We look after solar parks and tree nurseries, and our crews still carry pumps, sensors and spares by hand over wet grass. I'd like our own rubber-tracked robot chassis: driven by radio, with a flat deck that takes 80 kg of whatever kit the job needs. It should do 4 km/h, drive for three hours, climb 30 degree banks fully loaded, get up a 100 mm kerb and turn on the spot on concrete. Expect mud, stubble and rain showers, but no hosing down. Keep 40 mm clear under the belly.

It has to pass our narrow gates, so 670 mm wide at most over everything that sticks out, and no longer than 950 mm for the van. The deck should be no higher than 250 mm, because people lift the load onto it. 70 kg ready to drive is the limit for getting it into the van. Our chargers are 48 V with three-pin XLR plugs, so it must take those. Anyone nearby must be able to stop it with one push, and it must then stay put on a 30 degree bank.

We'd put about 100 a year into our own fleet, and we pay for every repair. Tracks and wheels will get wrecked, so a crew should be able to change them in the yard with hand tools and without opening the body. The electronics should come out without touching the tracks. I'm aiming for 3,500 euros each in parts and labour. How and where things get made is up to you.

The designer's answer:

**What the ground asks of it**

I plan on 53 kg with the battery, so 133 kg loaded. x runs across, y along with the control panel at −y, z up from the ground.

- 30° bank: 133 × 9.81 × sin 30° = 652 N, or 326 N a track. On an 89 mm pitch radius that is 29 N m a side, before rolling drag.
- Turning on concrete: with 470 mm of track on the ground and friction of 0.7, 1,305 × 0.7 × 0.47 / 4 = 107 N m. Over 510 mm between the tracks that is 210 N a side.
- A 3 g bump on one pair of wheels: 133 × 9.81 × 3 / 2 = 1,957 N a wheel.

**Four layout choices**

| Choice | Taken | Rejected, and why |
|---|---|---|
| Drive | Worm reducers, motors along the hull | Motors in line with the sprockets. Motor and brake are 159 mm long; even at 670 mm over the wheel hubs about 68 mm a side is left for a gearbox, and a two-stage planetary usually needs 80 to 100 |
| Structure | Steel frame inside a thin skin | Load-bearing sheet hull. A bump puts 113 N m on a 23 mm axle collar, some 4.9 kN at its opposite edges, too much for 2 mm aluminium. A dented skin can also be replaced without a new frame |
| Wheels | Rigid axles | Sprung bogies: more pivots to buy and repair, for little gain at 4 km/h |
| Wheel making | Turned | Moulded: three tools for 600, 200 and 200 wheels a year, in sections too thick to mould well |

The drives sit at the panel end with the electronics between them. The 290 mm wide battery doesn't fit between the motors, so it lies across the hull ahead of them. The idler at the other end is raised, so its axis lies above the edge of a 100 mm kerb. The nose is bevelled: its front corners stay within 83 mm of the idler's axis in its normal position, while the belt's back runs at 93.

**Pull, speed and holding**

A 48 V, 500 W motor gives 1.6 N m at 3,000 rpm. Through 25:1 at 70% efficiency that is 28 N m, and 56 briefly. Fourteen teeth at 40 mm pitch move the track 560 mm a turn; at 120 rpm that is 4.03 km/h. Rated pull is 28 / 0.0891 = 314 N a side, enough for the turn if the weight lies evenly. The bank needs the short-time torque.

A spring-applied 2 N m brake on each motor holds 2 × 25 = 50 N m at the sprocket, against 29 on the bank.

An 18 mm shaft end fits the reducer's hollow output. The key there carries 28 / 0.009 = 3,111 N over 26 × 2.5 mm: 48 MPa, and 96 at peak. A sealed 6204 bearing sits 40 mm from the track's middle, so the reducer doesn't carry the sprocket alone.

**Axles that stay tight**

Each road and raised axle is drawn onto bare frame with 90 N m on top of the locknut's own drag. That gives about 90 / (0.2 × 0.016) = 28 kN. A road axle's seat lifts at 28 kN × (23² + 17²) / (8 × 23) = 125 N m, against 1,957 N × 58 mm = 113 N m in the bump. Its 15 mm journal sees 1,957 × 22 / 331 = 130 MPa, under half of C45's yield of about 305; fatigue at its 0.4 mm fillet has still to be worked out.

Wheels run on pairs of sealed bearings. HDPE takes up next to no water, whereas nylon swells and would loosen the bearing seats. The wheel grooves are 2 mm wider than the track's drive lugs.

**Getting 80 kg into the frame**

The lid lies on the side members and the middle cross tube. With all 785 N at mid-span, the tube sees 785 × 386 / 4 = 76 N m. In a 3 g bump a 1.5 mm wall, as in the other cross members, would reach about 230 MPa, slightly above the 210 MPa minimum yield of 304 steel. The middle tube therefore has a 3 mm wall: 3 × 76 N m / 1.47 cm³ = 155 MPa, and 52 at rest. The frame has 3 mm to each hull wall, for the scatter of welding and bending.

On a 30° bank an 80 kg load pulls down the deck with 785 × sin 30° = 392 N, and could slide off onto someone. Four M8 eye bolts take lashing straps. They go through the lid into blocks welded to the side members. The eyes leave 346 mm between left and right; for a wider load they come out, and it is bolted down by the same threads. If it has no holes to match, it is strapped lengthwise to a 20 mm board, which is bolted there with sunk screws and has its top at 246.5 mm.

**Materials and processes at 100 a year**

No piece we make needs a mould or die of its own.

| Pieces | Material | Process |
|---|---|---|
| Hull, nose, panel, splash guard; lid | 5052, 2 mm; 2.5 mm | Laser, press brake, powder; nose welded to hull |
| Side members; carriers, ties, shoes, tabs | 304, 4 mm; 5 mm | Laser, welded |
| Cross members, middle tube, tension and lashing blocks | 304 | Sawn, drilled |
| Wheels, sprocket halves | HDPE | Turned; pockets milled |
| Axles, sprocket hubs | C45 | Turned, zinc plated |
| Drive shafts | 42CrMo4 | Turned, keyways milled |
| Bearing housings, spacers | 6061 | Turned |
| Electronics plate, clamp rings, tray, straps | 5052 | Laser; tray and straps bent |
| Control board | FR4 | Etched, assembled |

Sheet parts keep holes away from bends; the road-axle openings can't, so they are drilled after bending. Tracks, motors, brakes, reducers, drivers, battery, fans, lashing eyes and panel fittings are bought.

**Power, air and cables**

The 48 V, 40 Ah pack feeds both drivers through a 40 A fuse and a contactor. Two stop buttons sit in series in the branch that holds the contactor closed and the brakes off, and either one cuts it. All cables stay inside the hull and none crosses a moving joint. The XLR socket, battery meter and one stop button sit on the sloping panel. The other button sits on the nose's slope, because the panel's is out of reach for anyone in front of the nose.

Any plug in the XLR socket, live or not, holds the socket's flap open. A magnet on the flap then lets go of a reed switch behind the panel, and the drives stay off. The plug's third contact would do this only with chargers wired for it.

Two fans in the nose blow past the battery and drives and out through four slots in the panel. I estimate 290 W of losses and 70 m³/h, so about 12 K of warming, still to be tested. A splash guard stands between the slots and the electronics, and the floor has six drains.

**Building and repairing it**

The nose is welded to the hull. The frame slides in from the panel end and is screwed from below. Axles and gear motors follow, then the electronics plate, splash guard and panel. Sprockets and road wheels go on, then the slack track, idlers and raised wheels. Battery, lid and lashing eyes come last.

With the robot jacked up and the track slack, every passive wheel comes off from outside by one end screw. For a track, the crew eases the idler's axle with a spanner, backs off the tension screw through a hole in the nose, and takes off the raised wheel and idler. The idler has 23 mm of travel. For the electronics, lashing eyes, lid, panel, splash guard and plate come out in that order, with the tracks in place.

**Check against the brief**

| Target | Verdict |
|---|---|
| 80 kg on deck | Met at rest for loads on the side members or middle tube. Small feet elsewhere on the lid: to be tested. Hard bumps with all the load on the tube: 155 MPa at 3 g, below yield; to be tested |
| Driven by radio | To be tested: the aerial ends behind a slot of the metal body. The handset is bought separately |
| 4 km/h | Met on the level, 4.03 at the motors' rated speed |
| Three hours | To be tested: 1,920 Wh / 640 W mean draw = 3.0 h, no reserve. An ageing pack falls short, so it has to be a bigger one unless the measured draw is clearly lower |
| 30° bank, loaded | Missed, but for short climbs: 29 N m plus drag exceeds the rated 28, so it needs the stronger drives below. Grip to be tested. Tipping isn't shown: work out how high the load may reach, above all nose down, where the tracks bear only 160 mm ahead of the middle |
| 100 mm kerb | To be tested; the idler's axis is at 123 mm |
| Turning on concrete | To be tested: 210 of 314 N a side at friction 0.7, if the weight spreads evenly along the tracks |
| Mud, stubble, showers | To be tested; the slots are open, so splash-proof at best |
| 40 mm under belly | Met, 44.7 under the screw heads |
| 670 mm wide | Met, 601 over the raised wheels' end screws |
| 950 mm long | Met, 830 with the idlers fully out |
| Deck 250 mm | Met from the ends, 226.5, but the lashing eyes stand at 262.5 and must come out for loads wider than 346 mm; missed from the side, where the load must be lifted over the tracks at 275, and for loads wider than 440 mm. Can the crews do without both? |
| 70 kg | To be tested: 53 planned, but a rough sum of the pieces gives 61, and the stronger drives would make it about 65, and a bigger battery more, so weigh the first one |
| 48 V, three-pin XLR | Plug met; the charger must be a lithium one that ends at 54.6 V. Are yours? If not, chargers or pack must change. Any plug in the socket locks out the drives |
| One-push stop, hold on 30° | One push met from the ends, with a button at each. From the side they lie about 290 mm in, beyond a running track: open until side buttons are added or a risk assessment clears that reach. Brakes met, 50 against 29 N m; grip to be tested |
| Tracks and wheels by hand tools, body closed | Met by layout: lifting the track over the idler's rim takes 1,790 of its 1,800 mm; fit and time to be tested |
| Electronics out, tracks on | Met, the 186 mm plate passes between gear motors 200 mm apart |
| 100 a year, 3,500 euros | Not costed; the parts list has to be priced before release. Rigid axles, turned wheels and sheet parts without tooling serve it |

Weak spots that stay open:

- A size 40 reducer is typically rated at about the drive's 28 N m at this speed, which leaves no service margin. If it strips on a bank, that side's brake holds nothing: reducers with service margin, and stronger motors rated for the bank plus drag, have to be chosen, at a cost of about 4 kg. The next reducer size usually reaches 60 mm below its output, with 53 free above the floor, so the panel end has to be laid out anew around it. The model below doesn't have these drives yet, and must not be released without them.
- The road-axle seats have only about a tenth in hand in the 3 g bump, and about 4% if the robot comes out at 61 kg. At 65, with the stronger drives, next to nothing is left, 124 against 125 N m, and a bigger battery could use that up, so the nuts' real preload has to be measured, and the torque or the collar increased if it falls short.
- The tracks rise to 275 mm, above the deck, so loads wider than about 440 mm need packing up.
- The sprocket's guide rim runs 15 mm above the ground beside each track. Is that enough in your stubble? If not, the track must be guided elsewhere.
- The battery stands on the 2 mm hull floor, which passes 12 × 9.81 × 3 = 353 N to the frame in a 3 g bump; its bending has to be worked out, then tested.
- The deck has no power outlet for the load. Does any of your kit need one?

design.py (build123d, millimetres) builds the pieces and their assembly, and ends with product, the parts list, where each made piece names the folder of its shop programs. Its other words: bodies: what moves as one, the first standing still; joins: how the copies of a body hold; joints: a tree, each at 0 in the pose drawn; stops: copies that meet at the end of a range; couples: gears, screws, belts and cables; rolls: how it runs on the floor; cables: drawn only; order: each copy with the way it comes from, and how far; show: about six seconds of the product at work; along: threaded on before the wire is fixed; carries: the load of its use; yearly: how many are made in a year; spec: the ratings, loads, sizes and flows of such a product; drives: what moves each axis; tools: tool points with their payload; tolerances: datums, sizes and fits that matter, by piece. Part 1 of 3:

FILE: design.py
"""Rubber-tracked robot chassis for 80 kg: x across, y along with the panel at -y, z up."""
import math

from build123d import *


SIDES = (-1, 1)  # left, right

# Hull: a skin that hangs under the load frame and lies in no axle's grip
HULL_X = 202  # outside of each wall
HULL_T, HULL_BEND = 2, 2
FLOOR_Z, SEAT_Z = 50, 221  # underside; top of the lips of panel and nose
FLOOR_TOP = FLOOR_Z + HULL_T
WALL_Z = FLOOR_TOP + HULL_BEND  # where the flat of the walls begins
SLOPE = 26
FACE_Y, KNEE_Z = -390, 162
NOSE_Y, NOSE_BEVEL = 368, 40  # the bevel keeps the nose inside the track's path on a step
HEEL_Y = NOSE_Y - NOSE_BEVEL + HULL_T * (1 - math.sqrt(2))  # where the floor meets the bevel
TAN = math.tan(math.radians(SLOPE))
CREST_Y = -FACE_Y - (SEAT_Z - KNEE_Z) / TAN  # where both slopes reach the seat
LIP_Y, LIP_PLAY = 224, 2  # the walls step down under the panel's lip
WALL_PLAY, SOCKET_HOLE = 1.5, 20  # round what passes through the walls; for a socket wrench on the tension screws
DRAIN_D, DRAINS = 6, [(s * 150, y) for s in SIDES for y in (-280, -150, 290)]
FAN_SIZE, FAN_T, FAN_PITCH, FAN_X, FAN_Z = 60, 25, 50, 70, 131  # they blow in at the nose, past battery and drives
GRILLE_D, GRILLE_SLOT, GRILLE_PITCH, GRILLE_SLOTS = 56, 5, 7, 7

# Panel and lid
COVER_T, COVER_BEND, COVER_PLAY = 2, 2, 1
COVER_R = COVER_T + COVER_BEND
COVER_X = HULL_X + COVER_PLAY + COVER_T
COVER_SCREW, COVER_HOLE, LIP_HOLE = 4, 5.5, 6.5  # with room for the bends' scatter
PANEL_FLANGE, CORNER_GAP = 28, 1
PANEL_FOOT = FLOOR_Z - COVER_T  # its lowest flange lies under the floor
VENT_SIZE, VENT_X, VENT_ZS = (156, 29), 92, (89, 135)
FITTING_UP, FITTING_X = 68, 105  # up the slope from the knee; meter and socket from the middle
METER_BEZEL, METER_BODY, METER_WINDOW = (60, 30), (56, 26), (47, 20)
STOP_THREAD, STOP_HOLE, STOP_TRAVEL = 22, 22.3, 4  # IEC 60947-5-1 mounting hole
SOCKET_D, SOCKET_T, SOCKET_SCREW_X, FLAP_HINGE = 22, 2.5, 20.5, (0, 15, 6)
FLAP_MAGNET, MAGNET_AT = (18, 6, 3), (0, -8, 6)  # on the flap's outer face; any plug in the socket holds it away
REED, REED_AT = (20, 8, 6), (0, -17, -COVER_T)  # behind the panel
METER_DEPTH, STOP_DEPTH, SOCKET_DEPTH = 10, 42, 20
LID_Z, LID_Y, LID_BOW, LID_FLANGE = 226.5, 268, 26, 21.5
LID_T = 2.5  # also the radius of its bends
LID_PLAY = 0.5  # a side; the walls stand free at the top, and spring in or out to meet the flanges
LID_X = HULL_X + LID_PLAY + LID_T
LID_SCREWS, LID_SCREW_ROOM = [(y, 211) for y in (-185, 0, 185)], 7  # into clinch nuts in the walls; their tips pass the frame
FOAM_T, GASKET_SIZE, GASKET_Y = 4.5, (398, 14), 256  # the gaskets are squeezed by a third
GUARD_X, GUARD_Y, GUARD_BACK, GUARD_TOP, GUARD_FOOT = 99, -359, -264, 155, 25  # between the slots and the electrics
GUARD_STUDS = [(s * 60, -343) for s in SIDES]

# Load frame
FRAME_T, FRAME_GAP = 4, 3  # the gap to each wall takes the scatter of welding and bending
FRAME_X = HULL_X - HULL_T - FRAME_GAP - FRAME_T  # inner face of the side members
FRAME_FOOT, FRAME_TOP = FLOOR_TOP + 1, LID_Z - LID_T  # the lid lies on the frame, which takes the payload
FRAME_IN = 7  # its front end and slope lie so far inside the panel
TUBE, TUBE_WALL, TUBE_R = 25, 1.5, 2.5
MID_TUBE_WALL, MID_TUBE_R = 3, 6  # the middle tube under the lid takes a bump with all the payload on it
TUBE_HOLE, TUBE_HOLE_X = 6, 120  # vents for welding; in the front tube they take the panel's rivet nuts
RIVET_NUT = (9, 1, 12)  # M4: flange, its thickness, length
TUBE_Y, MID_TUBE_Y, LOW_TUBE_Z = 234, -25, 82
FRONT_TOP, BACK_TOP = SEAT_Z - COVER_T - RIVET_NUT[1], SEAT_Z - HULL_T - FRAME_GAP  # of the frame, under the two lips
TOP_TUBES = [(y, top - TUBE / 2) for y, top in ((-TUBE_Y, FRONT_TOP), (TUBE_Y, BACK_TOP))]
MID_TUBE = (MID_TUBE_Y, FRAME_TOP - TUBE / 2)
LOW_TUBES = [(y, LOW_TUBE_Z) for y in (MID_TUBE_Y, TUBE_Y)]
TUBES = TOP_TUBES + LOW_TUBES
LIP_SCREWS = [(s * TUBE_HOLE_X, -TUBE_Y) for s in SIDES]
WINDOWS = [(-178, 128, 100, 112), (-78, 132, 70, 68), (101, 151, 218, 102)]  # y, z, length, height
TAIL_FROM, TAIL_Y, TAIL_HALF = 300, 358, 35  # the frame tapers to the idler
CARRIER_T, CARRIER_FRONT, CARRIER_TOP = 5, -92, 95  # doubles the side member under road axles and idler
CARRIER_RISE, CARRIER_KNEE, TUBE_PLAY = (215, 112), 255, 0.4  # where it turns up toward the idler
TIE_W, TIE_YS = 20, (-372, -250)  # two flat bars tie the side members before and behind the reducers
SHOE, SHOE_YS = 24, (MID_TUBE_Y, TUBE_Y)
FLOOR_SCREW, FLOOR_HOLE, FLOOR_SCREW_X = 6, 8, 173  # the hull is screwed to ties and shoes from below
FLOOR_SCREWS = [(s * FLOOR_SCREW_X, y) for y in TIE_YS + SHOE_YS for s in SIDES]
SHOE_REACH = FRAME_X - CARRIER_T - FLOOR_SCREW_X
LASH_BLOCK, LASH_SCREW, LASH_Y = (20, 24, 12), 8, 165  # under the lid, for the lashing eyes
LASH_AT = [(s * (FRAME_X - LASH_BLOCK[0] / 2), t * LASH_Y) for s in SIDES for t in SIDES]

# Track, 70 x 40 x 45
TRACK_X, TRACK_W, PITCH, LINKS = 255, 70, 40, 45
BELT_T, TREAD_H, TREAD_FOOT, TREAD_TOP = 8, 12, 21, 11
KNOB_PITCH, NOTCH_DEPTH, NOTCH_TOP, NOTCH_FOOT = 18, 6, 7, 2
LUG_W, LUG_TIP_W, LUG_H, LUG_FOOT, LUG_TOP = 24, 18, 11, 18, 10  # drive lugs, tapered both ways
LONG_ARCH, SHORT_ARCH = 1500, 900  # radii of the upper run
TEETH = 14

# Wheels: (y, z, radius). Their pieces have z pointing outward, with z = 0 in the middle of the track.
SPROCKET = (-310, 105, 85)
IDLER = (302, 123, 85)
RAISED = (-105, 190, 65)
ROAD = [(y, 70, 50) for y in (-70, 45, 160)]
CORD = TEETH * PITCH / (2 * math.pi) - SPROCKET[2]  # the cords lie so far inside the belt
FRAME = FRAME_X - TRACK_X
CARRIER, AXLE_SEAT = FRAME - CARRIER_T, FRAME + FRAME_T
WHEEL_HALF, WEB_HALF, RIM_T, RIM_EDGE = 33, 22, 16, 2
GROOVE_W, GROOVE_DEPTH, GROOVE_LEAD = LUG_W + 2, LUG_H + 1.5, 2
BOSS_D, BOSS_END, BOSS_BEARING = 56, 44, 36  # outer hub of the raised wheel
KEEPER_PCD, KEEPER_PILOT, KEEPER_DEPTH = 54, 3.6, 14  # three screws and washers keep the raised wheel's inner bearing
KEEPER_WASHER = (15, 5.3, 1.2)  # DIN 9021 M5
SEAT_GRIP = 0.08  # the plastic seats are so much smaller than their bearings
O_CORD, O_DEPTH, O_WIDTH = 2, 1.55, 2.6  # an O-ring in each seat keeps the bearing from creeping when the wheel is warm
SEAT_PLAY = 0.2  # under the outer bearing, for the warm plastic to grow into
LEAD_IN = 0.5

# Bearings: bore, outside, width, outside of the inner ring
B6202, B6004, B6204 = (15, 35, 11, 21.4), (20, 42, 12, 27), (20, 47, 14, 28.6)
SHOULDER = 4  # behind each outer ring

# Stub axles: hexagon, collar, shoulder, bearing, end thread. Each is drawn onto the bare frame with 90 N m.
SMALL_AXLE, BIG_AXLE = (24, 23, 21, B6202, 8), (27, 26, 26, B6004, 10)
AXLE_THREAD, AXLE_THREAD_LENGTH, AXLE_HOLE = 16, 25.5, 17  # the shank is plain at the seat
SHANK_FILLET, JOURNAL_FILLET, COLLAR_LENGTH = 0.6, 0.4, 10  # the collar passes through the hull's wall
HEX_LENGTH, END_PLAY, SPACER_PLAY, AXLE_PLAY = 8, 0.5, 0.2, 0.5
SPACER_FLOAT, SPACER_LEAD = 1, 1  # the wheel's bore centres the spacer, so that the axle finds it
END_DRILL = 24  # depth of the holes for the end screws
PITCHES = {3: 0.5, 4: 0.7, 5: 0.8, 6: 1, 8: 1.25, 10: 1.5, 12: 1.75, 16: 2}
CLEAR = {3: 3.4, 4: 4.5, 5: 5.5, 6: 6.6, 8: 9}

# Tensioner
TENSION = (-15, 8)  # travel of the idler
BLOCK_T, BLOCK_H, BLOCK_BACK, BLOCK_FRONT = 20, 30, 18, 38
FORK_FROM, FORK_PLAY = 260, 0.5  # the block slides in a fork of the wheel carrier, which keeps it from turning
TAB_W, TAB_H = 26, 60  # closes the fork and bears the tension screw
TENSION_SCREW, COLLAR_PLAY = 8, 0.2  # its locknut is the collar behind the tab
BLOCK_X = FRAME_X - BLOCK_T / 2
SLOT_WASHER = (40, 17, 6)  # DIN 7349 M16, bridges the slot
ROAD_TAIL, RAISED_TAIL = CARRIER - 25, FRAME - 25
IDLER_TAIL, IDLER_SEAT = FRAME - BLOCK_T - 2, AXLE_SEAT + SLOT_WASHER[2]

# Drive
REDUCER_X, REDUCER_HALF, REDUCER_W = 140, 50, 60
WORM_Z, RATIO = 40, 25  # centre distance of a size 40 worm reducer
REDUCER_FACE, REGISTER_D, OUTPUT_HALF, OUTPUT_D = 35.5, 60, 39, 18
REDUCER_PCD, MOTOR_FACE = 75, 70
MOTOR_FLANGE, MOTOR_FLANGE_T, MOTOR_PILOT, MOTOR_PCD = 80, 8, 70, 90
MOTOR_D, MOTOR_LENGTH, MOTOR_SHAFT, MOTOR_LEADS = 78, 125, 14, (105, 88)
MOTOR_KEY_W, MOTOR_KEY_LENGTH, MOTOR_KEY_DEPTH, MOTOR_KEY_AT = 5, 20, 3, -17  # DIN 6885 A
BRAKE_LENGTH, BRAKE_PCD, BRAKE_LEAD, GLAND_R = 34, 62, 22, 45
HOUSING_BACK = REDUCER_X + REDUCER_FACE - TRACK_X
HOUSING_FLANGE, HOUSING_BOSS, HOUSING_END, REGISTER_DEPTH = 88, 58, -29, 4
BEARING_FRONT = -33
BEARING_BACK = BEARING_FRONT - B6204[2]
CLIP_GROOVE, CLIP_T, CLIP_SLOT = 49.5, 1.75, 1.85  # DIN 472 for a bore of 47
SHAFT_BACK, COLLAR_BACK, COLLAR_D, SHAFT_FILLET = -152, -74, 26, 1.5
KEY_W, KEY_LENGTH, KEY_DEPTH = 6, 32, 3.5  # DIN 6885 A
KEY_PLACES = ((REDUCER_X - TRACK_X, OUTPUT_D), (-15, B6204[0]))  # middle, shaft diameter
KEYWAY_RISE, KEY_GRIP = 2.8, 0.03  # DIN 6885: depth in the hub, P9 in the shaft
SLIP = 0.02  # off a shaft that slides into its bore
RING_FIT = 0.01  # on a journal that turns (k6), off one that stands (g6)
SPROCKET_WEB, SPROCKET_PCD = 15, 60
SPROCKET_BOLTS = TEETH // 2  # the pockets of the two halves line up however they are bolted
SLEEVE, SLEEVE_HOLE = (10, 6.4, 2 * SPROCKET_WEB), 10.2  # the screws clamp these sleeves, which drive the plastic
GUIDE_D, GUIDE_BACK, GUIDE_FRONT = 180, -43, -37  # the rim between track and hull
POCKET_PLAY, POCKET_AT = 0.4, 80.5  # middle of the round root, which clears a lug as it swings in and out
MUD_HOLE, MUD_PCD, MUD_WAY = 14, 120, 10  # each pocket opens into a hole through both halves
HUB_NOSE, HUB_FLANGE, HUB_BARREL, HUB_BACK, RING_T = 28.5, 76, 34, -23, 4
HUB_END, HUB_PLAY = SPROCKET_WEB + RING_T, 0.1

# Battery
BATTERY, BATTERY_Y = (290, 220, 135), 105
HANDLE_SPAN, HANDLE_W, HANDLE_RISE, HANDLE_T = 160, 25, 22, 2  # the pack's webbing handle
TRAY_X, TRAY_LIP, TRAY_PLAY = 168, 25, 1
TRAY_NOTCH = (10, 152)  # it goes down past the axle nuts
BATTERY_Z = FLOOR_TOP + COVER_T + FOAM_T
STRAP_W, STRAP_Y, STUD_X, STUD_HOLE = 25, 90, 158, 6.5
PAD_T, PAD_SQUEEZE = 8, 2.5  # under each strap
STRAP_H = FOAM_T + BATTERY[2] + PAD_T - PAD_SQUEEZE  # inside
STUDS = [(s * STUD_X, BATTERY_Y + t * STRAP_Y) for t in SIDES for s in SIDES]
XT90, XT60, PLUG_GRIP = (21, 10, 22, 10), (16, 8, 16, 8), 0.04  # plugs: wide, high, standing out, going in
MAIN_PORT, CHARGE_PORT = (35, 100), (-25, 112)  # x and height

# Electronics: places on the plate
POST_LENGTH = 12
PLATE_Z = FLOOR_Z + POST_LENGTH
PLATE_T, PLATE_HOLE = 3, 5
PLATE_TOP = PLATE_Z + PLATE_T
PLATE_FRONT, PLATE_BACK, PLATE_X = -332, -44, 93  # it slides out between the gear motors
PLATE_POSTS = [(0, -312), (0, -180), (-87, -53), (87, -53)]
FOOT_T, EAR_X = 4, 32  # feet of the bought units
DRIVER_AT, DRIVER_HOLE, DRIVER_TERMINALS = (52, -265), (30, 60), (46, 48)
CONTACTOR_AT, FUSES_AT, MINUS_AT, CONVERTER_AT = (52, -176), (52, -131), (-52, -186), (-52, -143)
CONTACTOR_STUDS, CONTACTOR_COIL = [(-10, 0, 60), (10, 0, 60)], (0, 23, 36)  # load, line; coil
FUSE_STUDS = [(-16, 8, 30), (16, 8, 30), (-16, -10, 30)]  # battery, 40 A, 5 A
MINUS_STUDS = [(x, 0, 22) for x in (-20, -10, 0, 10, 20)]
RECEIVER_AT = (-110, MID_TUBE_Y, LOW_TUBE_Z + TUBE / 2)  # on a cross member
UNIT_SCREWS = [(s * DRIVER_AT[0] + a * DRIVER_HOLE[0], DRIVER_AT[1] + b * DRIVER_HOLE[1]) for s in SIDES for a in SIDES for b in SIDES]
UNIT_SCREWS += [(x + s * EAR_X, y) for x, y in (CONTACTOR_AT, FUSES_AT, MINUS_AT, CONVERTER_AT) for s in SIDES]
BOARD_AT, BOARD_SIZE, BOARD_T, BOARD_R = (0, -78), (160, 64), 1.6, 3
BOARD_HOLES = [(x, s * 27) for x in (-75, -23, 75) for s in SIDES]
BOARD_Z = PLATE_Z + POST_LENGTH
BOARD_POSTS = [(BOARD_AT[0] + x, BOARD_AT[1] + y) for x, y in BOARD_HOLES]
HEADERS = {  # JST XH: middle of the row of pins, ways
    "J1": (61, 26, 2), "J2": (-8, 26, 4), "J3": (-60, -26, 6), "J4": (-38, -26, 6), "J5": (34, -26, 2), "J6": (48, -26, 2), "J7": (62, -26, 2),
    "J8": (-72, 8, 2), "J9": (-9, -26, 3), "J10": (-40, 26, 2), "J11": (-56, 26, 4), "J12": (72, 17, 2), "J13": (72, 8, 2)}
CONNECTOR_NAMES = {2: "Two way connector", 3: "Three way connector", 4: "Four way connector", 6: "Six way connector"}
HEADER_PITCH, HEADER_H = 2.5, 10
STANDOFF_D, CLINCH_HOLE = {3: 4.2, 4: 7.1}, 5.4
PANEL_PLUG, PANEL_PLUG_PITCH = (32, 10, 10), 4.2
MOUNT_BASE, MOUNT_EYE, MOUNT_AXIS = (12, 12, 2), (8.4, 6.4, 3), 5.5  # cable tie mounts
CHARGE_CLIP_X, FAN_CLIP_X = -55, 178  # on the cross members
AERIAL_CLIP, AERIAL_TIP = (-103, -200), (-22, 112, 148)  # on the floor; x, clip and end at the panel

UP = (Align.CENTER, Align.CENTER, Align.MIN)
DOWN = (Align.CENTER, Align.CENTER, Align.MAX)


# ---------------------------------------------------------------- helpers

def section(*corners):
    """Half section of a round piece from (diameter, z) corners."""
    with BuildSketch(Plane.XZ) as half:
        Polygon(*[(d / 2, z) for d, z in corners], align=None)
    return half.sketch


def rims(part, *places):
    """The round edges about the piece's axis at these (diameter, z)."""
    return [e for e in part.edges().filter_by(GeomType.CIRCLE)
            if any(abs(2 * e.radius - d) + (e.arc_center - Vector(0, 0, z)).length < 1e-3 for d, z in places)]


def folded(plane, radius, thickness, *corners):
    """Section of a bent sheet: corners on one of its faces, the metal on their left; radius is the inner one."""
    points = [Vector(c) for c in corners]
    ways = [(b - a).normalized() for a, b in zip(points, points[1:])]
    lefts = [Vector(-w.Y, w.X) for w in ways]
    pairs = list(zip(lefts[:1] + lefts, lefts + lefts[-1:]))
    other = [p + (a + b) * (thickness / (1 + a.dot(b))) for p, (a, b) in zip(points, pairs)]
    with BuildSketch(plane) as strip:
        Polygon(*[(p.X, p.Y) for p in points + other[::-1]], align=None)
        for near, far, (a, b) in list(zip(points, other, pairs))[1:-1]:
            inner, outer = (far, near) if a.cross(b).Z > 0 else (near, far)
            fillet(strip.vertices().sort_by_distance(inner)[0], radius)
            fillet(strip.vertices().sort_by_distance(outer)[0], radius + thickness)
    return strip.sketch


def skin(y, depth=0):
    """Height of either slope at y, so far below its outer face."""
    return SEAT_Z - (abs(y) - CREST_Y) * TAN - depth / math.cos(math.radians(SLOPE))


def crest(z, depth):
    """How far from the middle either slope, so far below its outer face, reaches the height z."""
    return (skin(0, depth) - z) / TAN


def on_slope(up, depth):
    """(y, z) of a point so far up the panel and below it."""
    a = math.radians(SLOPE)
    return FACE_Y + up * math.cos(a) + depth * math.sin(a), KNEE_Z + up * math.sin(a) - depth * math.cos(a)


def ring_of(pcd, count, start=0):
    return [(pcd / 2 * math.cos(a), pcd / 2 * math.sin(a)) for a in (math.radians(start + 360 * k / count) for k in range(count))]


PANEL = Plane((0, FACE_Y, KNEE_Z)).rotated((SLOPE, 0, 0))
NOSE_SLOPE = Plane((0, -FACE_Y, KNEE_Z), (-1, 0, 0), (0, -PANEL.z_dir.Y, PANEL.z_dir.Z))  # the same slope at the other end
HOUSING_HOLES = ring_of(REDUCER_PCD, 4, 45)
MOTOR_HOLES = ring_of(MOTOR_PCD, 4, 45)
BRAKE_HOLES = ring_of(BRAKE_PCD, 3, 30)
SPROCKET_HOLES = ring_of(SPROCKET_PCD, SPROCKET_BOLTS)
HUB_HOLES = ring_of(SPROCKET_PCD, SPROCKET_BOLTS, -90)  # the hub is drawn with its keyway toward +x
MUD_HOLES = ring_of(MUD_PCD, TEETH)
KEEPER_HOLES = ring_of(KEEPER_PCD, 3, 60)
FAN_HOLES = [(a * FAN_PITCH / 2, b * FAN_PITCH / 2) for a in SIDES for b in SIDES]
SLOT_AT, SLOT_TRAVEL = (IDLER[0] + sum(TENSION) / 2, IDLER[1]), TENSION[1] - TENSION[0]
ROAD_OPENING = SMALL_AXLE[1] + 2 * WALL_PLAY


def axle_holes():
    """The holes for drive and axles in the side members and wheel carriers, in (y, z)."""
    with BuildSketch() as holes:
        with Locations(SPROCKET[:2]):
            Circle((HOUSING_BOSS + AXLE_PLAY) / 2)
            with Locations(*HOUSING_HOLES):
                Circle(CLEAR[6] / 2)
        with Locations(*[wheel[:2] for wheel in (*ROAD, RAISED)]):
            Circle(AXLE_HOLE / 2)
        with Locations(SLOT_AT):
            SlotOverall(SLOT_TRAVEL + AXLE_THREAD, AXLE_HOLE)
    return holes.sketch


# ---------------------------------------------------------------- hull and covers

def make_hull():
    front, back, top = FACE_Y + COVER_R, NOSE_Y - HULL_T, SEAT_Z - HULL_T
    step, low = 5 - LIP_Y, top - LIP_PLAY
    corner, washer = WASHERS[6][0] / 2 + WALL_PLAY + 1, SLOT_WASHER[0] + 2 * WALL_PLAY
    with BuildPart() as hull:
        trough = folded(Plane.XZ.offset(-NOSE_Y), HULL_BEND, HULL_T, (-HULL_X, SEAT_Z), (-HULL_X, FLOOR_Z), (HULL_X, FLOOR_Z), (HULL_X, SEAT_Z))
        extrude(trough, NOSE_Y - FACE_Y, dir=(0, -1, 0))
        with BuildSketch(Plane.YZ) as side:
            Polygon((front, FLOOR_Z), (HEEL_Y, FLOOR_Z), (HEEL_Y, WALL_Z), (HEEL_Y + 2 * HULL_BEND, WALL_Z + HULL_BEND),
                    (back, FLOOR_TOP + back - HEEL_Y), (back, skin(back, HULL_T)), (crest(top, HULL_T), top), (step, top), (step - LIP_PLAY, low),
                    (-crest(low, COVER_R), low), (front, skin(front, COVER_R)), align=None)
            fillet(side.vertices().filter_by_position(Axis.Y, FLOOR_Z + NOSE_BEVEL, SEAT_Z), HULL_BEND)
            with Locations(SPROCKET[:2]):  # the bearing housing with its four screws
                RectangleRounded(*[2 * (reach + corner) for reach in HOUSING_HOLES[0]], corner, mode=Mode.SUBTRACT)
            with Locations(*[wheel[:2] for wheel in ROAD]):
                Circle(ROAD_OPENING / 2, mode=Mode.SUBTRACT)
            with Locations(RAISED[:2]):
                Circle(BIG_AXLE[1] / 2 + WALL_PLAY, mode=Mode.SUBTRACT)
            with Locations(SLOT_AT):
                SlotOverall(SLOT_TRAVEL + washer, washer, mode=Mode.SUBTRACT)
            with Locations(*LID_SCREWS):
                Circle(CLINCH_HOLE / 2, mode=Mode.SUBTRACT)
        extrude(amount=HULL_X + 1, both=True, mode=Mode.INTERSECT)
        with BuildSketch(Plane.XY.offset(FLOOR_Z)):  # for clinch studs, standoffs, floor screws and rain
            for places, diameter in ((STUDS + GUARD_STUDS, 5), (PLATE_POSTS, STANDOFF_D[4]), (FLOOR_SCREWS, FLOOR_HOLE), (DRAINS, DRAIN_D)):
                with Locations(*places):
                    Circle(diameter / 2)
        extrude(amount=HULL_T, mode=Mode.SUBTRACT)
    return hull.part


def make_nose():
    heel = (HEEL_Y + HULL_T / math.sqrt(2), FLOOR_TOP - HULL_T / math.sqrt(2))
    with BuildPart() as nose:
        extrude(folded(Plane.YZ, HULL_BEND, HULL_T, heel, (NOSE_Y, FLOOR_Z + NOSE_BEVEL), (NOSE_Y, skin(NOSE_Y)), (CREST_Y, SEAT_Z), (LIP_Y, SEAT_Z)),
                HULL_X, both=True)
        with BuildSketch(Plane.XZ.offset(-NOSE_Y)):
            with Locations(*[(s * BLOCK_X, IDLER[1]) for s in SIDES]):
                Circle(SOCKET_HOLE / 2)
            with Locations(*[(s * FAN_X, FAN_Z) for s in SIDES]):
                with Locations(*FAN_HOLES):
                    Circle(CLEAR[4] / 2)
                for k in range(GRILLE_SLOTS):
                    x = (k - GRILLE_SLOTS // 2) * GRILLE_PITCH
                    with Locations((x, 0)):
                        SlotOverall(round(math.sqrt(GRILLE_D ** 2 - 4 * x ** 2)), GRILLE_SLOT, rotation=90)
        extrude(amount=HULL_T, mode=Mode.SUBTRACT)
        with BuildSketch(NOSE_SLOPE):
            with Locations((0, FITTING_UP)):
                Circle(STOP_HOLE / 2)
        extrude(amount=-HULL_T, mode=Mode.SUBTRACT)
    return nose.part


def make_panel():
    flat = COVER_X - COVER_R
    knee = COVER_R * math.tan(math.radians(45 - SLOPE / 2)) + CORNER_GAP  # the flanges end so far from the knee
    mitre = (PANEL_FLANGE - COVER_R) * math.tan(math.radians(45 - SLOPE / 2))
    top = (SEAT_Z - KNEE_Z) / math.sin(math.radians(SLOPE)) - 3  # up the slope, where they end below the lip
    bottom = PANEL_FOOT + COVER_R + CORNER_GAP
    channel = ((-COVER_X, -PANEL_FLANGE), (-COVER_X, 0), (COVER_X, 0), (COVER_X, -PANEL_FLANGE))[::-1]
    with BuildPart() as panel:
        extrude(folded(Plane.YZ, COVER_BEND, COVER_T, (-LIP_Y, SEAT_Z), (-CREST_Y, SEAT_Z), (FACE_Y, KNEE_Z), (FACE_Y, PANEL_FOOT),
                       (FACE_Y + PANEL_FLANGE, PANEL_FOOT)), flat, both=True)
        slope_end = Plane(PANEL.from_local_coords((0, knee, 0)), (1, 0, 0), -PANEL.y_dir)
        extrude(folded(slope_end, COVER_BEND, COVER_T, *channel), top - knee, dir=PANEL.y_dir)
        face_end = Plane((0, FACE_Y, bottom), (1, 0, 0), (0, 0, -1))
        extrude(folded(face_end, COVER_BEND, COVER_T, *channel), KNEE_Z - bottom - knee, dir=(0, 0, 1))
        with BuildSketch(Plane.YZ.offset(flat), mode=Mode.PRIVATE) as trims:  # mitre at the knee, and room for the lid's flange
            Polygon(on_slope(knee, COVER_R), on_slope(knee + mitre, PANEL_FLANGE), (FACE_Y + PANEL_FLANGE + 5, KNEE_Z - knee - mitre),
                    (FACE_Y + PANEL_FLANGE, KNEE_Z - knee - mitre), (FACE_Y + COVER_R, KNEE_Z - knee), align=None)
            corner = on_slope(top, COVER_R)
            Polygon(corner, (corner[0], corner[1] - 40), (corner[0] + 30, corner[1] - 40), (corner[0] + 30, corner[1]), align=None)
        for s in SIDES:
            extrude(Pos((s - 1) * (flat + COVER_R / 2), 0, 0) * trims.sketch, COVER_R, dir=(1, 0, 0), mode=Mode.SUBTRACT)
        with BuildSketch(Plane.XZ.offset(-FACE_Y)):
            with Locations(*[(s * VENT_X, z) for s in SIDES for z in VENT_ZS]):
                SlotOverall(*VENT_SIZE)
        extrude(amount=-COVER_T, mode=Mode.SUBTRACT)
        with BuildSketch(PANEL):
            with Locations((-FITTING_X, FITTING_UP)):
                RectangleRounded(METER_BODY[0] + 0.4, METER_BODY[1] + 0.4, 1)
            with Locations((0, FITTING_UP)):
                Circle(STOP_HOLE / 2)
            with Locations((FITTING_X, FITTING_UP)):
                Circle(SOCKET_D / 2 + 0.25)
                with GridLocations(2 * SOCKET_SCREW_X, 0, 2, 1):
                    Circle(CLEAR[3] / 2)
        extrude(amount=-COVER_T, mode=Mode.SUBTRACT)
        for places, z, diameter in ((LIP_SCREWS, SEAT_Z, LIP_HOLE), (FLOOR_SCREWS[:2], FLOOR_Z, FLOOR_HOLE)):  # two screws above, two below
            with Locations(*[(x, y, z) for x, y in places]):
                Hole(diameter / 2, COVER_T)
    return panel.part


def make_splash_guard():
    bottom = FLOOR_TOP + COVER_R + 2 * CORNER_GAP
    with BuildPart() as guard:
        extrude(folded(Plane.YZ, COVER_BEND, COVER_T, (GUARD_Y, GUARD_TOP), (GUARD_Y, FLOOR_TOP), (GUARD_Y + GUARD_FOOT, FLOOR_TOP)),
                GUARD_X - COVER_R, both=True)
        extrude(folded(Plane.XY.offset(bottom), COVER_BEND, COVER_T, (-GUARD_X, GUARD_BACK), (-GUARD_X, GUARD_Y), (GUARD_X, GUARD_Y), (GUARD_X, GUARD_BACK)),
                GUARD_TOP - bottom, dir=(0, 0, 1))
        fillet(guard.edges().filter_by(Axis.X).group_by(Axis.Y)[-1], 5)
        with Locations(*[(x, y, FLOOR_TOP + COVER_T) for x, y in GUARD_STUDS]):
            Hole(STUD_HOLE / 2, COVER_T)
    return guard.part


def make_lid():
    flat = LID_X - 2 * LID_T
    with BuildPart() as lid:
        extrude(folded(Plane.XZ, LID_T, LID_T, (LID_X, LID_Z - LID_FLANGE), (LID_X, LID_Z), (-LID_X, LID_Z), (-LID_X, LID_Z - LID_FLANGE)),
                LID_Y, both=True)
        with BuildSketch(Plane.XY.offset(LID_Z)):  # the bowed ends
            with BuildLine():
                for s in SIDES:
                    ThreePointArc((-flat, s * LID_Y), (0, s * (LID_Y + LID_BOW)), (flat, s * LID_Y))
                    Line((s * flat, -LID_Y), (s * flat, LID_Y))
            make_face()
        extrude(amount=LID_T, dir=(0, 0, -1))
        fillet(lid.edges().filter_by(Axis.X).group_by(Axis.Z)[0], 3)
        with BuildSketch(Plane.YZ):
            with Locations(*LID_SCREWS):
                Circle(COVER_HOLE / 2)
        extrude(amount=LID_X, both=True, mode=Mode.SUBTRACT)
        with Locations(*[(x, y, LID_Z) for x, y in LASH_AT]):
            Hole(CLEAR[LASH_SCREW] / 2, LID_T)
    return lid.part


def foam(length, width, thickness=FOAM_T):
    with BuildPart() as pad:
        with BuildSketch():
            RectangleRounded(length, width, 2)
        extrude(amount=thickness)
    return pad.part


def make_lid_gasket():
    return foam(*GASKET_SIZE)


# ---------------------------------------------------------------- load frame and tensioner

TAIL = [(TAIL_FROM, FRAME_FOOT), (TAIL_Y, IDLER[1] - TAIL_HALF), (TAIL_Y, IDLER[1] + TAIL_HALF)]


def make_side_member():
    front, tail_top = FACE_Y + FRAME_IN, TAIL[-1][1]
    low, high = LIP_Y - 5, LIP_Y - 15  # it steps down before each lip
    with BuildPart() as member:
        with BuildSketch() as plate:
            Polygon((front, FRAME_FOOT), *TAIL, (TAIL_FROM, tail_top), (TUBE_Y + TUBE / 2 + 4, BACK_TOP), (low, BACK_TOP), (high, FRAME_TOP),
                    (-high, FRAME_TOP), (-low, FRONT_TOP), (-crest(FRONT_TOP, FRAME_IN), FRONT_TOP), (front, skin(front, FRAME_IN)), align=None)
            fillet(plate.vertices(), 4)
            for y, z, length, height in WINDOWS:
                with Locations((y, z)):
                    RectangleRounded(length, height, 15, mode=Mode.SUBTRACT)
            add(axle_holes(), mode=Mode.SUBTRACT)
            with Locations(*LID_SCREWS):
                Circle(LID_SCREW_ROOM / 2, mode=Mode.SUBTRACT)
        extrude(amount=FRAME_T)
    return member.part


def make_wheel_carrier():
    with BuildPart() as carrier:
        with BuildSketch() as plate:
            Polygon((CARRIER_FRONT, FRAME_FOOT), *TAIL, (CARRIER_KNEE, TAIL[-1][1]), CARRIER_RISE, (CARRIER_RISE[0], CARRIER_TOP),
                    (CARRIER_FRONT, CARRIER_TOP), align=None)
            fillet(plate.vertices(), 4)
            add(axle_holes(), mode=Mode.SUBTRACT)
            with Locations((TAIL_Y, IDLER[1])):
                RectangleRounded(2 * (TAIL_Y - FORK_FROM), BLOCK_H + FORK_PLAY, 2, mode=Mode.SUBTRACT)
            with Locations(*LOW_TUBES):
                RectangleRounded(TUBE + TUBE_PLAY, TUBE + TUBE_PLAY, TUBE_R, mode=Mode.SUBTRACT)
            with Locations((MID_TUBE_Y, CARRIER_TOP)):
                Rectangle(TUBE + TUBE_PLAY, TUBE, mode=Mode.SUBTRACT)
        extrude(amount=CARRIER_T)
    return carrier.part


def make_cross_member(wall=TUBE_WALL, corner=TUBE_R):
    with BuildPart() as tube:
        with BuildSketch(Plane.YZ):
            RectangleRounded(TUBE, TUBE, corner)
            RectangleRounded(TUBE - 2 * wall, TUBE - 2 * wall, corner - wall, mode=Mode.SUBTRACT)
        extrude(amount=FRAME_X, both=True)
        with Locations(*[(s * TUBE_HOLE_X, 0, -TUBE / 2) for s in SIDES]):
            Cylinder(TUBE_HOLE / 2, 2 * wall, mode=Mode.SUBTRACT)
    return tube.part


def make_middle_tube():
    return make_cross_member(MID_TUBE_WALL, MID_TUBE_R)


def make_lashing_block():
    with BuildPart() as block:
        Box(*LASH_BLOCK, align=UP)
        Hole(LASH_SCREW / 2)  # tapped
    return block.part


def make_floor_tie():
    with BuildPart() as tie:
        Box(2 * FRAME_X, TIE_W, CARRIER_T, align=UP)
        with GridLocations(2 * FLOOR_SCREW_X, 0, 2, 1):
            Hole(FLOOR_SCREW / 2)  # tapped
    return tie.part


def make_floor_shoe():  # welded on at +x
    with BuildPart() as shoe:
        with BuildSketch() as plate:
            with Locations((SHOE_REACH - SHOE / 2, 0)):
                Rectangle(SHOE, SHOE)
            fillet(plate.vertices().group_by(Axis.X)[0], 4)
        extrude(amount=CARRIER_T)
        Hole(FLOOR_SCREW / 2)  # tapped
    return shoe.part


def make_tension_tab():  # welded on along +x
    with BuildPart() as tab:
        with BuildSketch() as plate:
            with Locations((FRAME_X + FRAME_T - BLOCK_X - TAB_W / 2, 0)):
                Rectangle(TAB_W, TAB_H)
            fillet(plate.vertices().group_by(Axis.X)[0], 4)
            Circle(CLEAR[TENSION_SCREW] / 2, mode=Mode.SUBTRACT)
        extrude(amount=CARRIER_T)
    return tab.part


def make_tension_block():
    with BuildPart() as block:
        with Locations((0, -BLOCK_BACK, 0)):
            Box(BLOCK_T, BLOCK_BACK + BLOCK_FRONT, BLOCK_H, align=(Align.CENTER, Align.MIN, Align.CENTER))
        with Locations(Plane.YZ):
            Hole(AXLE_THREAD / 2)  # M16: the block is the axle's nut
        with Locations(Plane.ZX.offset(BLOCK_FRONT)):
            Cylinder(TENSION_SCREW / 2, BLOCK_FRONT, align=DOWN, mode=Mode.SUBTRACT)
    return block.part


# ---------------------------------------------------------------- track

def arch(a, b, radius):
    """The circle of this radius that the belt follows from wheel a over to wheel b."""
    span, ra, rb = math.dist(a[:2], b[:2]), radius - a[2], radius - b[2]
    turn = math.atan2(b[1] - a[1], b[0] - a[0]) + math.acos((span ** 2 + ra ** 2 - rb ** 2) / (2 * span * ra))
    return a[0] + ra * math.cos(turn), a[1] + ra * math.sin(turn), radius


COURSE = [SPROCKET, ROAD[-1], IDLER, arch(IDLER, RAISED, LONG_ARCH), RAISED, arch(RAISED, SPROCKET, SHORT_ARCH)]
LEAVES = [math.degrees(math.atan2(b[1] - a[1], b[0] - a[0]) - math.acos(round((a[2] - b[2]) / math.dist(a[:2], b[:2]), 9)))
          for a, b in zip(COURSE, COURSE[1:] + COURSE[:1])]


def belt_line(offset):
    """The belt's course in (y, z), so far outside its inner face."""
    def point(circle, angle):
        return Vector(circle[:2]) + Vector(circle[2] + offset, 0).rotate(Axis.Z, angle)
    edges = []
    for k, circle in enumerate(COURSE):
        start, sweep_angle = LEAVES[k - 1], (LEAVES[k] - LEAVES[k - 1]) % 360
        edges.append(Edge.make_three_point_arc(*[point(circle, start + share * sweep_angle) for share in (0, 0.5, 1)]))
        here, there = point(circle, LEAVES[k]), point(COURSE[(k + 1) % len(COURSE)], LEAVES[k])
        if (there - here).length > 0.01:
            edges.append(Edge.make_line(here, there))
    return Wire(edges)


def make_track():
    tip, lean, taper = BELT_T + TREAD_H, (TREAD_FOOT - TREAD_TOP) / 2 / TREAD_H, (LUG_FOOT - LUG_TOP) / 2 / LUG_H
    with BuildPart() as link:  # one cross bar with four knobs, and the drive lug under it; y = 0 is the belt's inner face
        with BuildSketch():
            Polygon((-TREAD_FOOT / 2 - 2 * lean, BELT_T - 2), (TREAD_FOOT / 2 + 2 * lean, BELT_T - 2), (TREAD_TOP / 2, tip), (-TREAD_TOP / 2, tip), align=None)
        extrude(amount=TRACK_W / 2, both=True)
        with BuildSketch(Plane.YZ):
            with GridLocations(0, KNOB_PITCH, 1, 5):
                Polygon((tip - NOTCH_DEPTH, -NOTCH_FOOT / 2), (tip, -NOTCH_TOP / 2), (tip, NOTCH_TOP / 2), (tip - NOTCH_DEPTH, NOTCH_FOOT / 2), align=None)
        extrude(amount=TREAD_FOOT, both=True, mode=Mode.SUBTRACT)
        with BuildSketch():
            Polygon((-LUG_TOP / 2, -LUG_H), (LUG_TOP / 2, -LUG_H), (LUG_FOOT / 2 + taper, 1), (-LUG_FOOT / 2 - taper, 1), align=None)
        extrude(amount=LUG_W / 2, both=True)
        with BuildSketch(Plane.YZ):  # its sides lead it into grooves and pockets
            for s in SIDES:
                Polygon(*[(0, s * LUG_W / 2), (-LUG_H, s * LUG_W / 2), (-LUG_H, s * LUG_TIP_W / 2)][::s], align=None)
        extrude(amount=LUG_FOOT, both=True, mode=Mode.SUBTRACT)
    cords = belt_line(CORD)
    first = math.radians((180 - LEAVES[-1]) % 360) * (SPROCKET[2] + CORD) / cords.length
    places = []
    for k in range(LINKS):
        share = (first + k / LINKS) % 1
        way = cords.tangent_at(share)
        places.append(Plane(cords.position_at(share) - Vector(way.Y, -way.X) * CORD, -way, (0, 0, 1)))
    with BuildPart() as track:
        with BuildSketch():
            add(Face(belt_line(BELT_T)))
            add(Face(belt_line(0)), mode=Mode.SUBTRACT)
        extrude(amount=TRACK_W / 2, both=True)
        with Locations(*places):
            add(link.part)
    return track.part


# ---------------------------------------------------------------- passive wheels

def wheel_sizes(radius, bearing):
    """Diameters of tread, groove, dish, bearing seat and bore."""
    return 2 * radius, 2 * (radius - GROOVE_DEPTH), 2 * (radius - RIM_T), bearing[1] - SEAT_GRIP, bearing[1] - 2 * SHOULDER


def seat_middles(bearing, front):
    """Where the two bearings of a wheel lie; front is the outer one's outer face."""
    return bearing[2] / 2 - WEB_HALF, front - bearing[2] / 2


def wheel(radius, bearing, boss=False):
    """A grooved wheel on two bearings, dished on the inside, and dished or with a hub on the outside."""
    tread, groove, dish, seat, bore = wheel_sizes(radius, bearing)
    back = WEB_HALF - bearing[2]
    hub, mouth, face = (BOSS_D, BOSS_END, BOSS_BEARING) if boss else (dish, WEB_HALF, WEB_HALF)
    front = face - bearing[2] - SEAT_PLAY
    with BuildPart() as part:
        revolve(section((bore, -back), (seat, -back), (seat, -WEB_HALF), (dish, -WEB_HALF), (dish, -WHEEL_HALF), (tread, -WHEEL_HALF),
                        (tread, -GROOVE_W / 2), (groove, -GROOVE_W / 2), (groove, GROOVE_W / 2), (tread, GROOVE_W / 2), (tread, WHEEL_HALF),
                        (hub, WHEEL_HALF), (hub, mouth), (seat, mouth), (seat, front), (bore, front)), Axis.Z)
        fillet(rims(part, (tread, -WHEEL_HALF), (tread, WHEEL_HALF), (dish, -WHEEL_HALF), (hub, max(mouth, WHEEL_HALF))), RIM_EDGE)
        chamfer(rims(part, (seat, -WEB_HALF), (seat, mouth)), LEAD_IN)
        chamfer(rims(part, *[(tread, s * GROOVE_W / 2) for s in SIDES]), GROOVE_LEAD)
        with Locations(*[(0, 0, z) for z in seat_middles(bearing, face)]):
            Cylinder(bearing[1] / 2 + O_DEPTH, O_WIDTH, mode=Mode.SUBTRACT)
    return part.part


def make_idler():
    return wheel(IDLER[2], B6004)


def make_raised_wheel():
    with BuildPart() as raised:
        add(wheel(RAISED[2], B6004, boss=True))
        with Locations(*[(x, y, -WEB_HALF) for x, y in KEEPER_HOLES]):
            Cylinder(KEEPER_PILOT / 2, KEEPER_DEPTH, align=UP, mode=Mode.SUBTRACT)
    return raised.part


def make_road_wheel():
    return wheel(ROAD[0][2], B6202)


def drill_point(diameter):
    return diameter / 2 / math.tan(math.radians(70))


def end_hole(thread, end):
    """Corners of the tapped hole in a shaft's end, from its mouth to the axis."""
    return [(thread, end), (thread, end - END_DRILL), (0, end - END_DRILL - drill_point(thread))]


def axle(kind, tail, front, seat=AXLE_SEAT, collar_length=COLLAR_LENGTH):
    """A stub axle from hexagon bar: thread through the frame, collar through the wall, hexagon, shoulder, journal, tapped end."""
    flats, collar, shoulder, bearing, screw = kind
    journal, end = bearing[0] - RING_FIT, front - END_PLAY
    with BuildPart() as part:
        revolve(section((0, tail), (AXLE_THREAD, tail), (AXLE_THREAD, seat), (shoulder, seat), (shoulder, -WEB_HALF), (journal, -WEB_HALF),
                        (journal, end), *end_hole(screw, end)), Axis.Z)
        chamfer(rims(part, (journal, end)), LEAD_IN)
        chamfer(rims(part, (AXLE_THREAD, tail)), 1.5)
        fillet(rims(part, (AXLE_THREAD, seat)), SHANK_FILLET)
        fillet(rims(part, (journal, -WEB_HALF)), JOURNAL_FILLET)
        with Locations((0, 0, seat)):
            Cylinder(collar / 2, collar_length + HEX_LENGTH, align=UP)
        with BuildSketch(Plane.XY.offset(seat + collar_length)):
            RegularPolygon(flats / 2, 6, major_radius=False)
        extrude(amount=HEX_LENGTH)
    return part.part


def make_idler_axle():
    return axle(BIG_AXLE, IDLER_TAIL, WEB_HALF, IDLER_SEAT, 0)


def make_raised_axle():
    return axle(BIG_AXLE, RAISED_TAIL, BOSS_BEARING)


def make_road_axle():
    return axle(SMALL_AXLE, ROAD_TAIL, WEB_HALF)


def spacer_sizes(kind, front):
    """Outside, end face, bore and length of the tube between two inner rings."""
    bearing = kind[3]
    return bearing[1] - 2 * SHOULDER - SPACER_FLOAT, kind[2], bearing[0] + SPACER_PLAY, WEB_HALF + front - 2 * bearing[2]


def spacer(kind, front):
    outside, face, bore, length = spacer_sizes(kind, front)
    with BuildPart() as part:
        add(ring(outside, bore, length))
        chamfer(rims(part, (outside, 0), (outside, length)), (outside - face) / 2)  # it bears on the inner rings alone
        chamfer(rims(part, (bore, 0), (bore, length)), SPACER_LEAD)
    return part.part


def ring(outside, bore, length):
    with BuildPart() as part:
        Cylinder(outside / 2, length, align=UP)
        Hole(bore / 2)
    return part.part


def make_idler_spacer():
    return spacer(BIG_AXLE, WEB_HALF)


def make_raised_spacer():
    return spacer(BIG_AXLE, BOSS_BEARING)


def make_road_spacer():
    return spacer(SMALL_AXLE, WEB_HALF)


# ---------------------------------------------------------------- drive

def make_bearing_housing():
    seat, bore = B6204[1], B6204[1] - 2 * SHOULDER
    register = HOUSING_BACK + REGISTER_DEPTH
    with BuildPart() as housing:
        revolve(section((REGISTER_D, HOUSING_BACK), (HOUSING_FLANGE, HOUSING_BACK), (HOUSING_FLANGE, FRAME), (HOUSING_BOSS, FRAME),
                        (HOUSING_BOSS, HOUSING_END), (seat, HOUSING_END), (seat, BEARING_FRONT + CLIP_SLOT), (CLIP_GROOVE, BEARING_FRONT + CLIP_SLOT),
                        (CLIP_GROOVE, BEARING_FRONT), (seat, BEARING_FRONT), (seat, BEARING_BACK), (bore, BEARING_BACK), (bore, register),
                        (REGISTER_D, register)), Axis.Z)
        chamfer(rims(housing, (REGISTER_D, HOUSING_BACK), (HOUSING_FLANGE, HOUSING_BACK), (HOUSING_FLANGE, FRAME), (HOUSING_BOSS, HOUSING_END),
                     (seat, HOUSING_END)), LEAD_IN)
        with Locations(*HOUSING_HOLES):
            Hole(CLEAR[6] / 2)
    return housing.part


def make_drive_shaft():
    inner, journal, outer, end = OUTPUT_D - SLIP, B6204[0] + RING_FIT, B6204[0] - SLIP, HUB_END - END_PLAY
    with BuildPart() as shaft:
        revolve(section((0, SHAFT_BACK), (inner, SHAFT_BACK), (inner, COLLAR_BACK), (COLLAR_D, COLLAR_BACK), (COLLAR_D, BEARING_BACK),
                        (journal, BEARING_BACK), (journal, BEARING_FRONT), (outer, BEARING_FRONT + LEAD_IN), (outer, end),
                        *end_hole(BIG_AXLE[4], end)), Axis.Z)
        chamfer(rims(shaft, (inner, SHAFT_BACK), (outer, end)), LEAD_IN)
        fillet(rims(shaft, (inner, COLLAR_BACK)), SHAFT_FILLET)
        for middle, diameter in KEY_PLACES:
            with BuildSketch(Plane.ZX.offset(diameter / 2 - KEY_DEPTH)):
                with Locations((middle, 0)):
                    SlotOverall(KEY_LENGTH, KEY_W - KEY_GRIP)
            extrude(amount=KEY_W, mode=Mode.SUBTRACT)
    return shaft.part


def keyed_bore(diameter, width=KEY_W, rise=KEYWAY_RISE):
    """A bore with its DIN 6885 keyway toward +y."""
    with BuildSketch() as bore:
        Circle(diameter / 2)
        Rectangle(width, diameter / 2 + rise, align=(Align.CENTER, Align.MIN))
    return bore.sketch


def make_sprocket_hub():
    bore, barrel = B6204[0], HUB_BARREL - HUB_PLAY
    with BuildPart() as hub:
        revolve(section((bore, BEARING_FRONT), (HUB_NOSE, BEARING_FRONT), (HUB_NOSE, HUB_BACK), (HUB_FLANGE, HUB_BACK), (HUB_FLANGE, -SPROCKET_WEB),
                        (barrel, -SPROCKET_WEB), (barrel, HUB_END), (bore, HUB_END)), Axis.Z)
        chamfer(rims(hub, (bore, BEARING_FRONT), (barrel, HUB_END), (HUB_FLANGE, HUB_BACK), (HUB_FLANGE, -SPROCKET_WEB)), LEAD_IN)
        extrude(keyed_bore(bore).rotate(Axis.Z, -90), -BEARING_FRONT, both=True, mode=Mode.SUBTRACT)
        with Locations(*HUB_HOLES):
            Hole(6 / 2)  # M6
    return hub.part


def pocket_flank():
    """One flank of a pocket on +x, from its mouth to its round root: it bears on the lug's foot, and is relieved below."""
    taper, half, over = (LUG_FOOT - LUG_TOP) / 2 / LUG_H, LUG_FOOT / 2, 5
    return [(SPROCKET[2] + over, half + POCKET_PLAY + over * taper), (SPROCKET[2] - POCKET_PLAY / taper, half), (POCKET_AT, half)]


def sprocket_half(guide):
    """Half a sprocket, from its mating face at z = 0 outward; the inner one has a guide rim."""
    tread, dish = 2 * SPROCKET[2], 2 * (SPROCKET[2] - RIM_T)
    outside, end = (GUIDE_D, -GUIDE_BACK) if guide else (tread, WHEEL_HALF)
    step = [(tread, -GUIDE_FRONT), (GUIDE_D, -GUIDE_FRONT)] if guide else []
    with BuildPart() as half:
        revolve(section((HUB_BARREL, 0), (tread, 0), *step, (outside, end), (dish, end), (dish, SPROCKET_WEB), (HUB_BARREL, SPROCKET_WEB)), Axis.Z)
        fillet(rims(half, (outside, end), (dish, end)), RIM_EDGE)
        chamfer(rims(half, (HUB_BARREL, 0), (HUB_BARREL, SPROCKET_WEB)), LEAD_IN)
        with BuildSketch(mode=Mode.PRIVATE) as pocket:
            Polygon(*pocket_flank(), *[(r, -w) for r, w in pocket_flank()[::-1]], align=None)
            with Locations((POCKET_AT, 0)):
                Circle(LUG_FOOT / 2)
                Rectangle(POCKET_AT - MUD_PCD / 2, MUD_WAY, align=(Align.MAX, Align.CENTER))
        with BuildSketch():
            with PolarLocations(0, TEETH):
                add(pocket.sketch)
        extrude(amount=GROOVE_W / 2, dir=(0, 0, 1), mode=Mode.SUBTRACT)
        with Locations(*SPROCKET_HOLES):
            Hole(SLEEVE_HOLE / 2)
        with Locations(*MUD_HOLES):
            Hole(MUD_HOLE / 2)
    return half.part


def make_inner_sprocket_half():
    return sprocket_half(guide=True)


def make_outer_sprocket_half():
    return sprocket_half(guide=False)


def make_clamp_ring():
    with BuildPart() as clamp:
        with BuildSketch():
            Circle(HUB_FLANGE / 2)
            Circle((HUB_BARREL + AXLE_PLAY) / 2, mode=Mode.SUBTRACT)
            with Locations(*SPROCKET_HOLES):
                Circle(CLEAR[6] / 2, mode=Mode.SUBTRACT)
        extrude(amount=RING_T)
    return clamp.part

def make_reducer_case():
    """Size 40 worm reducer: output along z, worm along x toward the motor."""
    worm = Plane.YZ.shift_origin((0, WORM_Z, 0))
    with BuildPart() as case:
        with BuildSketch() as outline:
            Rectangle(2 * REDUCER_HALF, 2 * REDUCER_HALF)
            fillet(outline.vertices().group_by(Axis.Y)[0], 30)
            fillet(outline.vertices().group_by(Axis.Y)[-1], 10)
        extrude(amount=REDUCER_W / 2, both=True)
        with Locations((-REDUCER_HALF, -10, 0)):  # cooling ribs, and a pocket in each cheek
            with Locations(*[(0, 0, z) for z in (-12, -4, 4, 12)]):
                Box(14, 80, 4.5, mode=Mode.SUBTRACT)
            with Locations((0, 0, -23), (0, 0, 23)):
                Box(8, 8, 6, mode=Mode.SUBTRACT)
        Cylinder(43, 2 * REDUCER_FACE)
        Cylinder((REGISTER_D - SLIP) / 2, 2 * REDUCER_FACE + 5)
        with Locations(worm.offset(-46)):
            Cylinder(28, MOTOR_FACE + 46, align=UP)
        with BuildSketch(worm.offset(MOTOR_FACE)):
            RectangleRounded(MOTOR_FLANGE, MOTOR_FLANGE, 6)
            with Locations(*MOTOR_HOLES):
                Circle(5 / 2, mode=Mode.SUBTRACT)
        extrude(amount=-10)
        with Locations(worm.offset(MOTOR_FACE)):
            Cylinder(MOTOR_PILOT / 2, 3, align=DOWN, mode=Mode.SUBTRACT)
            Cylinder(22.1 / 2, 10, align=DOWN, mode=Mode.SUBTRACT)
        with Locations(worm.offset(-42.1)):
            Cylinder(25.1 / 2, MOTOR_FACE + 32.2, align=UP, mode=Mode.SUBTRACT)
        Cylinder(36, 24.2, mode=Mode.SUBTRACT)
        Hole(30.1 / 2)
        for s in SIDES:
            with Locations(*[(x, y, s * REDUCER_FACE) for x, y in HOUSING_HOLES]):
                Cylinder(6 / 2, 2 * 14, mode=Mode.SUBTRACT)
    return case.part


def make_worm_wheel():  # with the hollow output, 18 H7
    with BuildPart() as output:
        Cylinder(31, 24)
        Cylinder(15, 2 * OUTPUT_HALF)
        extrude(keyed_bore(OUTPUT_D), OUTPUT_HALF, both=True, mode=Mode.SUBTRACT)
    return output.part


def make_worm():  # z = 0 at the motor's face
    middle = -MOTOR_FACE
    with BuildPart() as worm:
        revolve(section((0, middle - 42), (25, middle - 42), (25, middle - 30), (17.6, middle - 30), (17.6, middle + 30), (25, middle + 30),
                        (25, -10), (22, -10), (22, -4), (0, -4)), Axis.Z)
        extrude(keyed_bore(MOTOR_SHAFT, MOTOR_KEY_W, 2.3), -32, mode=Mode.SUBTRACT)
    return worm.part


def make_motor():  # housing and stator, z from the flange rearward, leads toward +x
    with BuildPart() as motor:
        with BuildSketch():
            RectangleRounded(MOTOR_FLANGE, MOTOR_FLANGE, 6)
            with Locations(*MOTOR_HOLES):
                Circle(CLEAR[5] / 2, mode=Mode.SUBTRACT)
        extrude(amount=MOTOR_FLANGE_T)
        Cylinder((MOTOR_PILOT - SLIP) / 2, 2.5, align=DOWN)
        Cylinder(MOTOR_D / 2, MOTOR_LENGTH, align=UP)
        with Locations(*[Plane.YZ.shift_origin((0, 0, z)) for z in MOTOR_LEADS]):
            Cylinder(6, GLAND_R, align=UP)
        with Locations((0, 0, 19.9)):
            Cylinder(41 / 2, 80.2, align=UP, mode=Mode.SUBTRACT)
        Hole(15.1 / 2)
        with Locations(*[(x, y, MOTOR_LENGTH) for x, y in BRAKE_HOLES]):
            Cylinder(4 / 2, 10, align=DOWN, mode=Mode.SUBTRACT)
    return motor.part


def make_motor_rotor():
    shaft = MOTOR_SHAFT - SLIP
    with BuildPart() as rotor:
        revolve(section((0, -30), (shaft, -30), (shaft, -3), (15, -3), (15, 20), (40, 20), (40, 100), (15, 100), (15, MOTOR_LENGTH),
                        (12, MOTOR_LENGTH), (12, MOTOR_LENGTH + 14), (0, MOTOR_LENGTH + 14)), Axis.Z)
        with BuildSketch(Plane.ZX.offset(MOTOR_SHAFT / 2 - MOTOR_KEY_DEPTH)):
            with Locations((MOTOR_KEY_AT, 0)):
                SlotOverall(MOTOR_KEY_LENGTH, MOTOR_KEY_W - KEY_GRIP)
        extrude(amount=MOTOR_KEY_W, mode=Mode.SUBTRACT)
        with Locations((0, 5, MOTOR_LENGTH)):  # flat for the brake disc
            Box(12, 2, 14, align=(Align.CENTER, Align.MIN, Align.MIN), mode=Mode.SUBTRACT)
    return rotor.part


def make_brake():
    with BuildPart() as brake:
        Cylinder(MOTOR_D / 2 - 1, BRAKE_LENGTH, align=UP)
        with Locations(Plane.YZ.shift_origin((0, 0, BRAKE_LEAD))):
            Cylinder(4, GLAND_R, align=UP)
        with Locations((0, 0, 3.9)):
            Cylinder(26, 6.2, align=UP, mode=Mode.SUBTRACT)
        Hole(10)
        with Locations(*BRAKE_HOLES):
            Hole(CLEAR[4] / 2)
    return brake.part


def make_brake_disc():
    with BuildPart() as disc:
        with BuildSketch(Plane.XY.offset(4)):
            Circle(12 / 2)
            with Locations((0, 5)):
                Rectangle(12, 2, align=(Align.CENTER, Align.MIN), mode=Mode.SUBTRACT)
        bore = extrude(amount=6, mode=Mode.PRIVATE)
        with Locations((0, 0, 4)):
            Cylinder(25, 6, align=UP)
        add(bore, mode=Mode.SUBTRACT)
    return disc.part


# ---------------------------------------------------------------- battery and electronics

def make_battery_tray():
    half = BATTERY[1] / 2 + TRAY_PLAY + COVER_T
    with BuildPart() as tray:
        extrude(folded(Plane.YZ, COVER_BEND, COVER_T, (-half, TRAY_LIP), (-half, 0), (half, 0), (half, TRAY_LIP)), TRAY_X, both=True)
        fillet(tray.edges().filter_by(Axis.Y).group_by(Axis.Z)[-1], 5)
        with BuildSketch():
            with GridLocations(2 * TRAY_X, 0, 2, 1):
                RectangleRounded(2 * TRAY_NOTCH[0], TRAY_NOTCH[1], 5)
        extrude(amount=COVER_T, mode=Mode.SUBTRACT)
        with GridLocations(2 * STUD_X, 2 * STRAP_Y, 2, 2):
            Hole(STUD_HOLE / 2)
    return tray.part


def make_battery_strap():
    inside, toe = BATTERY[0] / 2 + TRAY_PLAY, TRAY_X
    with BuildPart() as strap:
        extrude(folded(Plane.XZ, COVER_BEND, COVER_T, (-toe, 0), (-inside, 0), (-inside, STRAP_H), (inside, STRAP_H), (inside, 0), (toe, 0)), STRAP_W / 2, both=True)
        fillet([e for e in strap.edges().filter_by(Axis.Z) if abs(e.center().X) > STUD_X], 4)
        with GridLocations(2 * STUD_X, 0, 2, 1):
            Hole(STUD_HOLE / 2)
    return strap.part


def make_battery_pad():
    return foam(BATTERY[0], BATTERY[1] - 6)


def make_strap_pad():
    return foam(BATTERY[0] - 10, STRAP_W, PAD_T)


def make_battery():
    with BuildPart() as pack:
        Box(*BATTERY, align=UP)
        fillet(pack.edges(), 4)
        for port, kind in ((MAIN_PORT, XT90), (CHARGE_PORT, XT60)):
            with BuildSketch(Plane.XZ.offset(BATTERY[1] / 2)):
                with Locations(port):
                    add(plug_nose(kind))
            extrude(amount=-kind[3], mode=Mode.SUBTRACT)
        half, top = HANDLE_SPAN / 2, BATTERY[2]
        extrude(folded(Plane.XZ, 10, HANDLE_T, (half, top - HANDLE_T), (half - HANDLE_RISE, top + HANDLE_RISE), (HANDLE_RISE - half, top + HANDLE_RISE),
                       (-half, top - HANDLE_T)), HANDLE_W / 2, both=True)
        with Locations(*[(s * half, 0, top) for s in SIDES]):  # its two end plates
            Box(20, HANDLE_W + 10, 6, align=UP)
    return pack.part


def plug_nose(kind, grip=0):
    """The keyed outline of an XT plug."""
    with BuildSketch() as nose:
        Rectangle(kind[0] - 2 + grip, kind[1] - 2 + grip)
        chamfer(nose.vertices().group_by(Axis.X)[0], 2)
    return nose.sketch
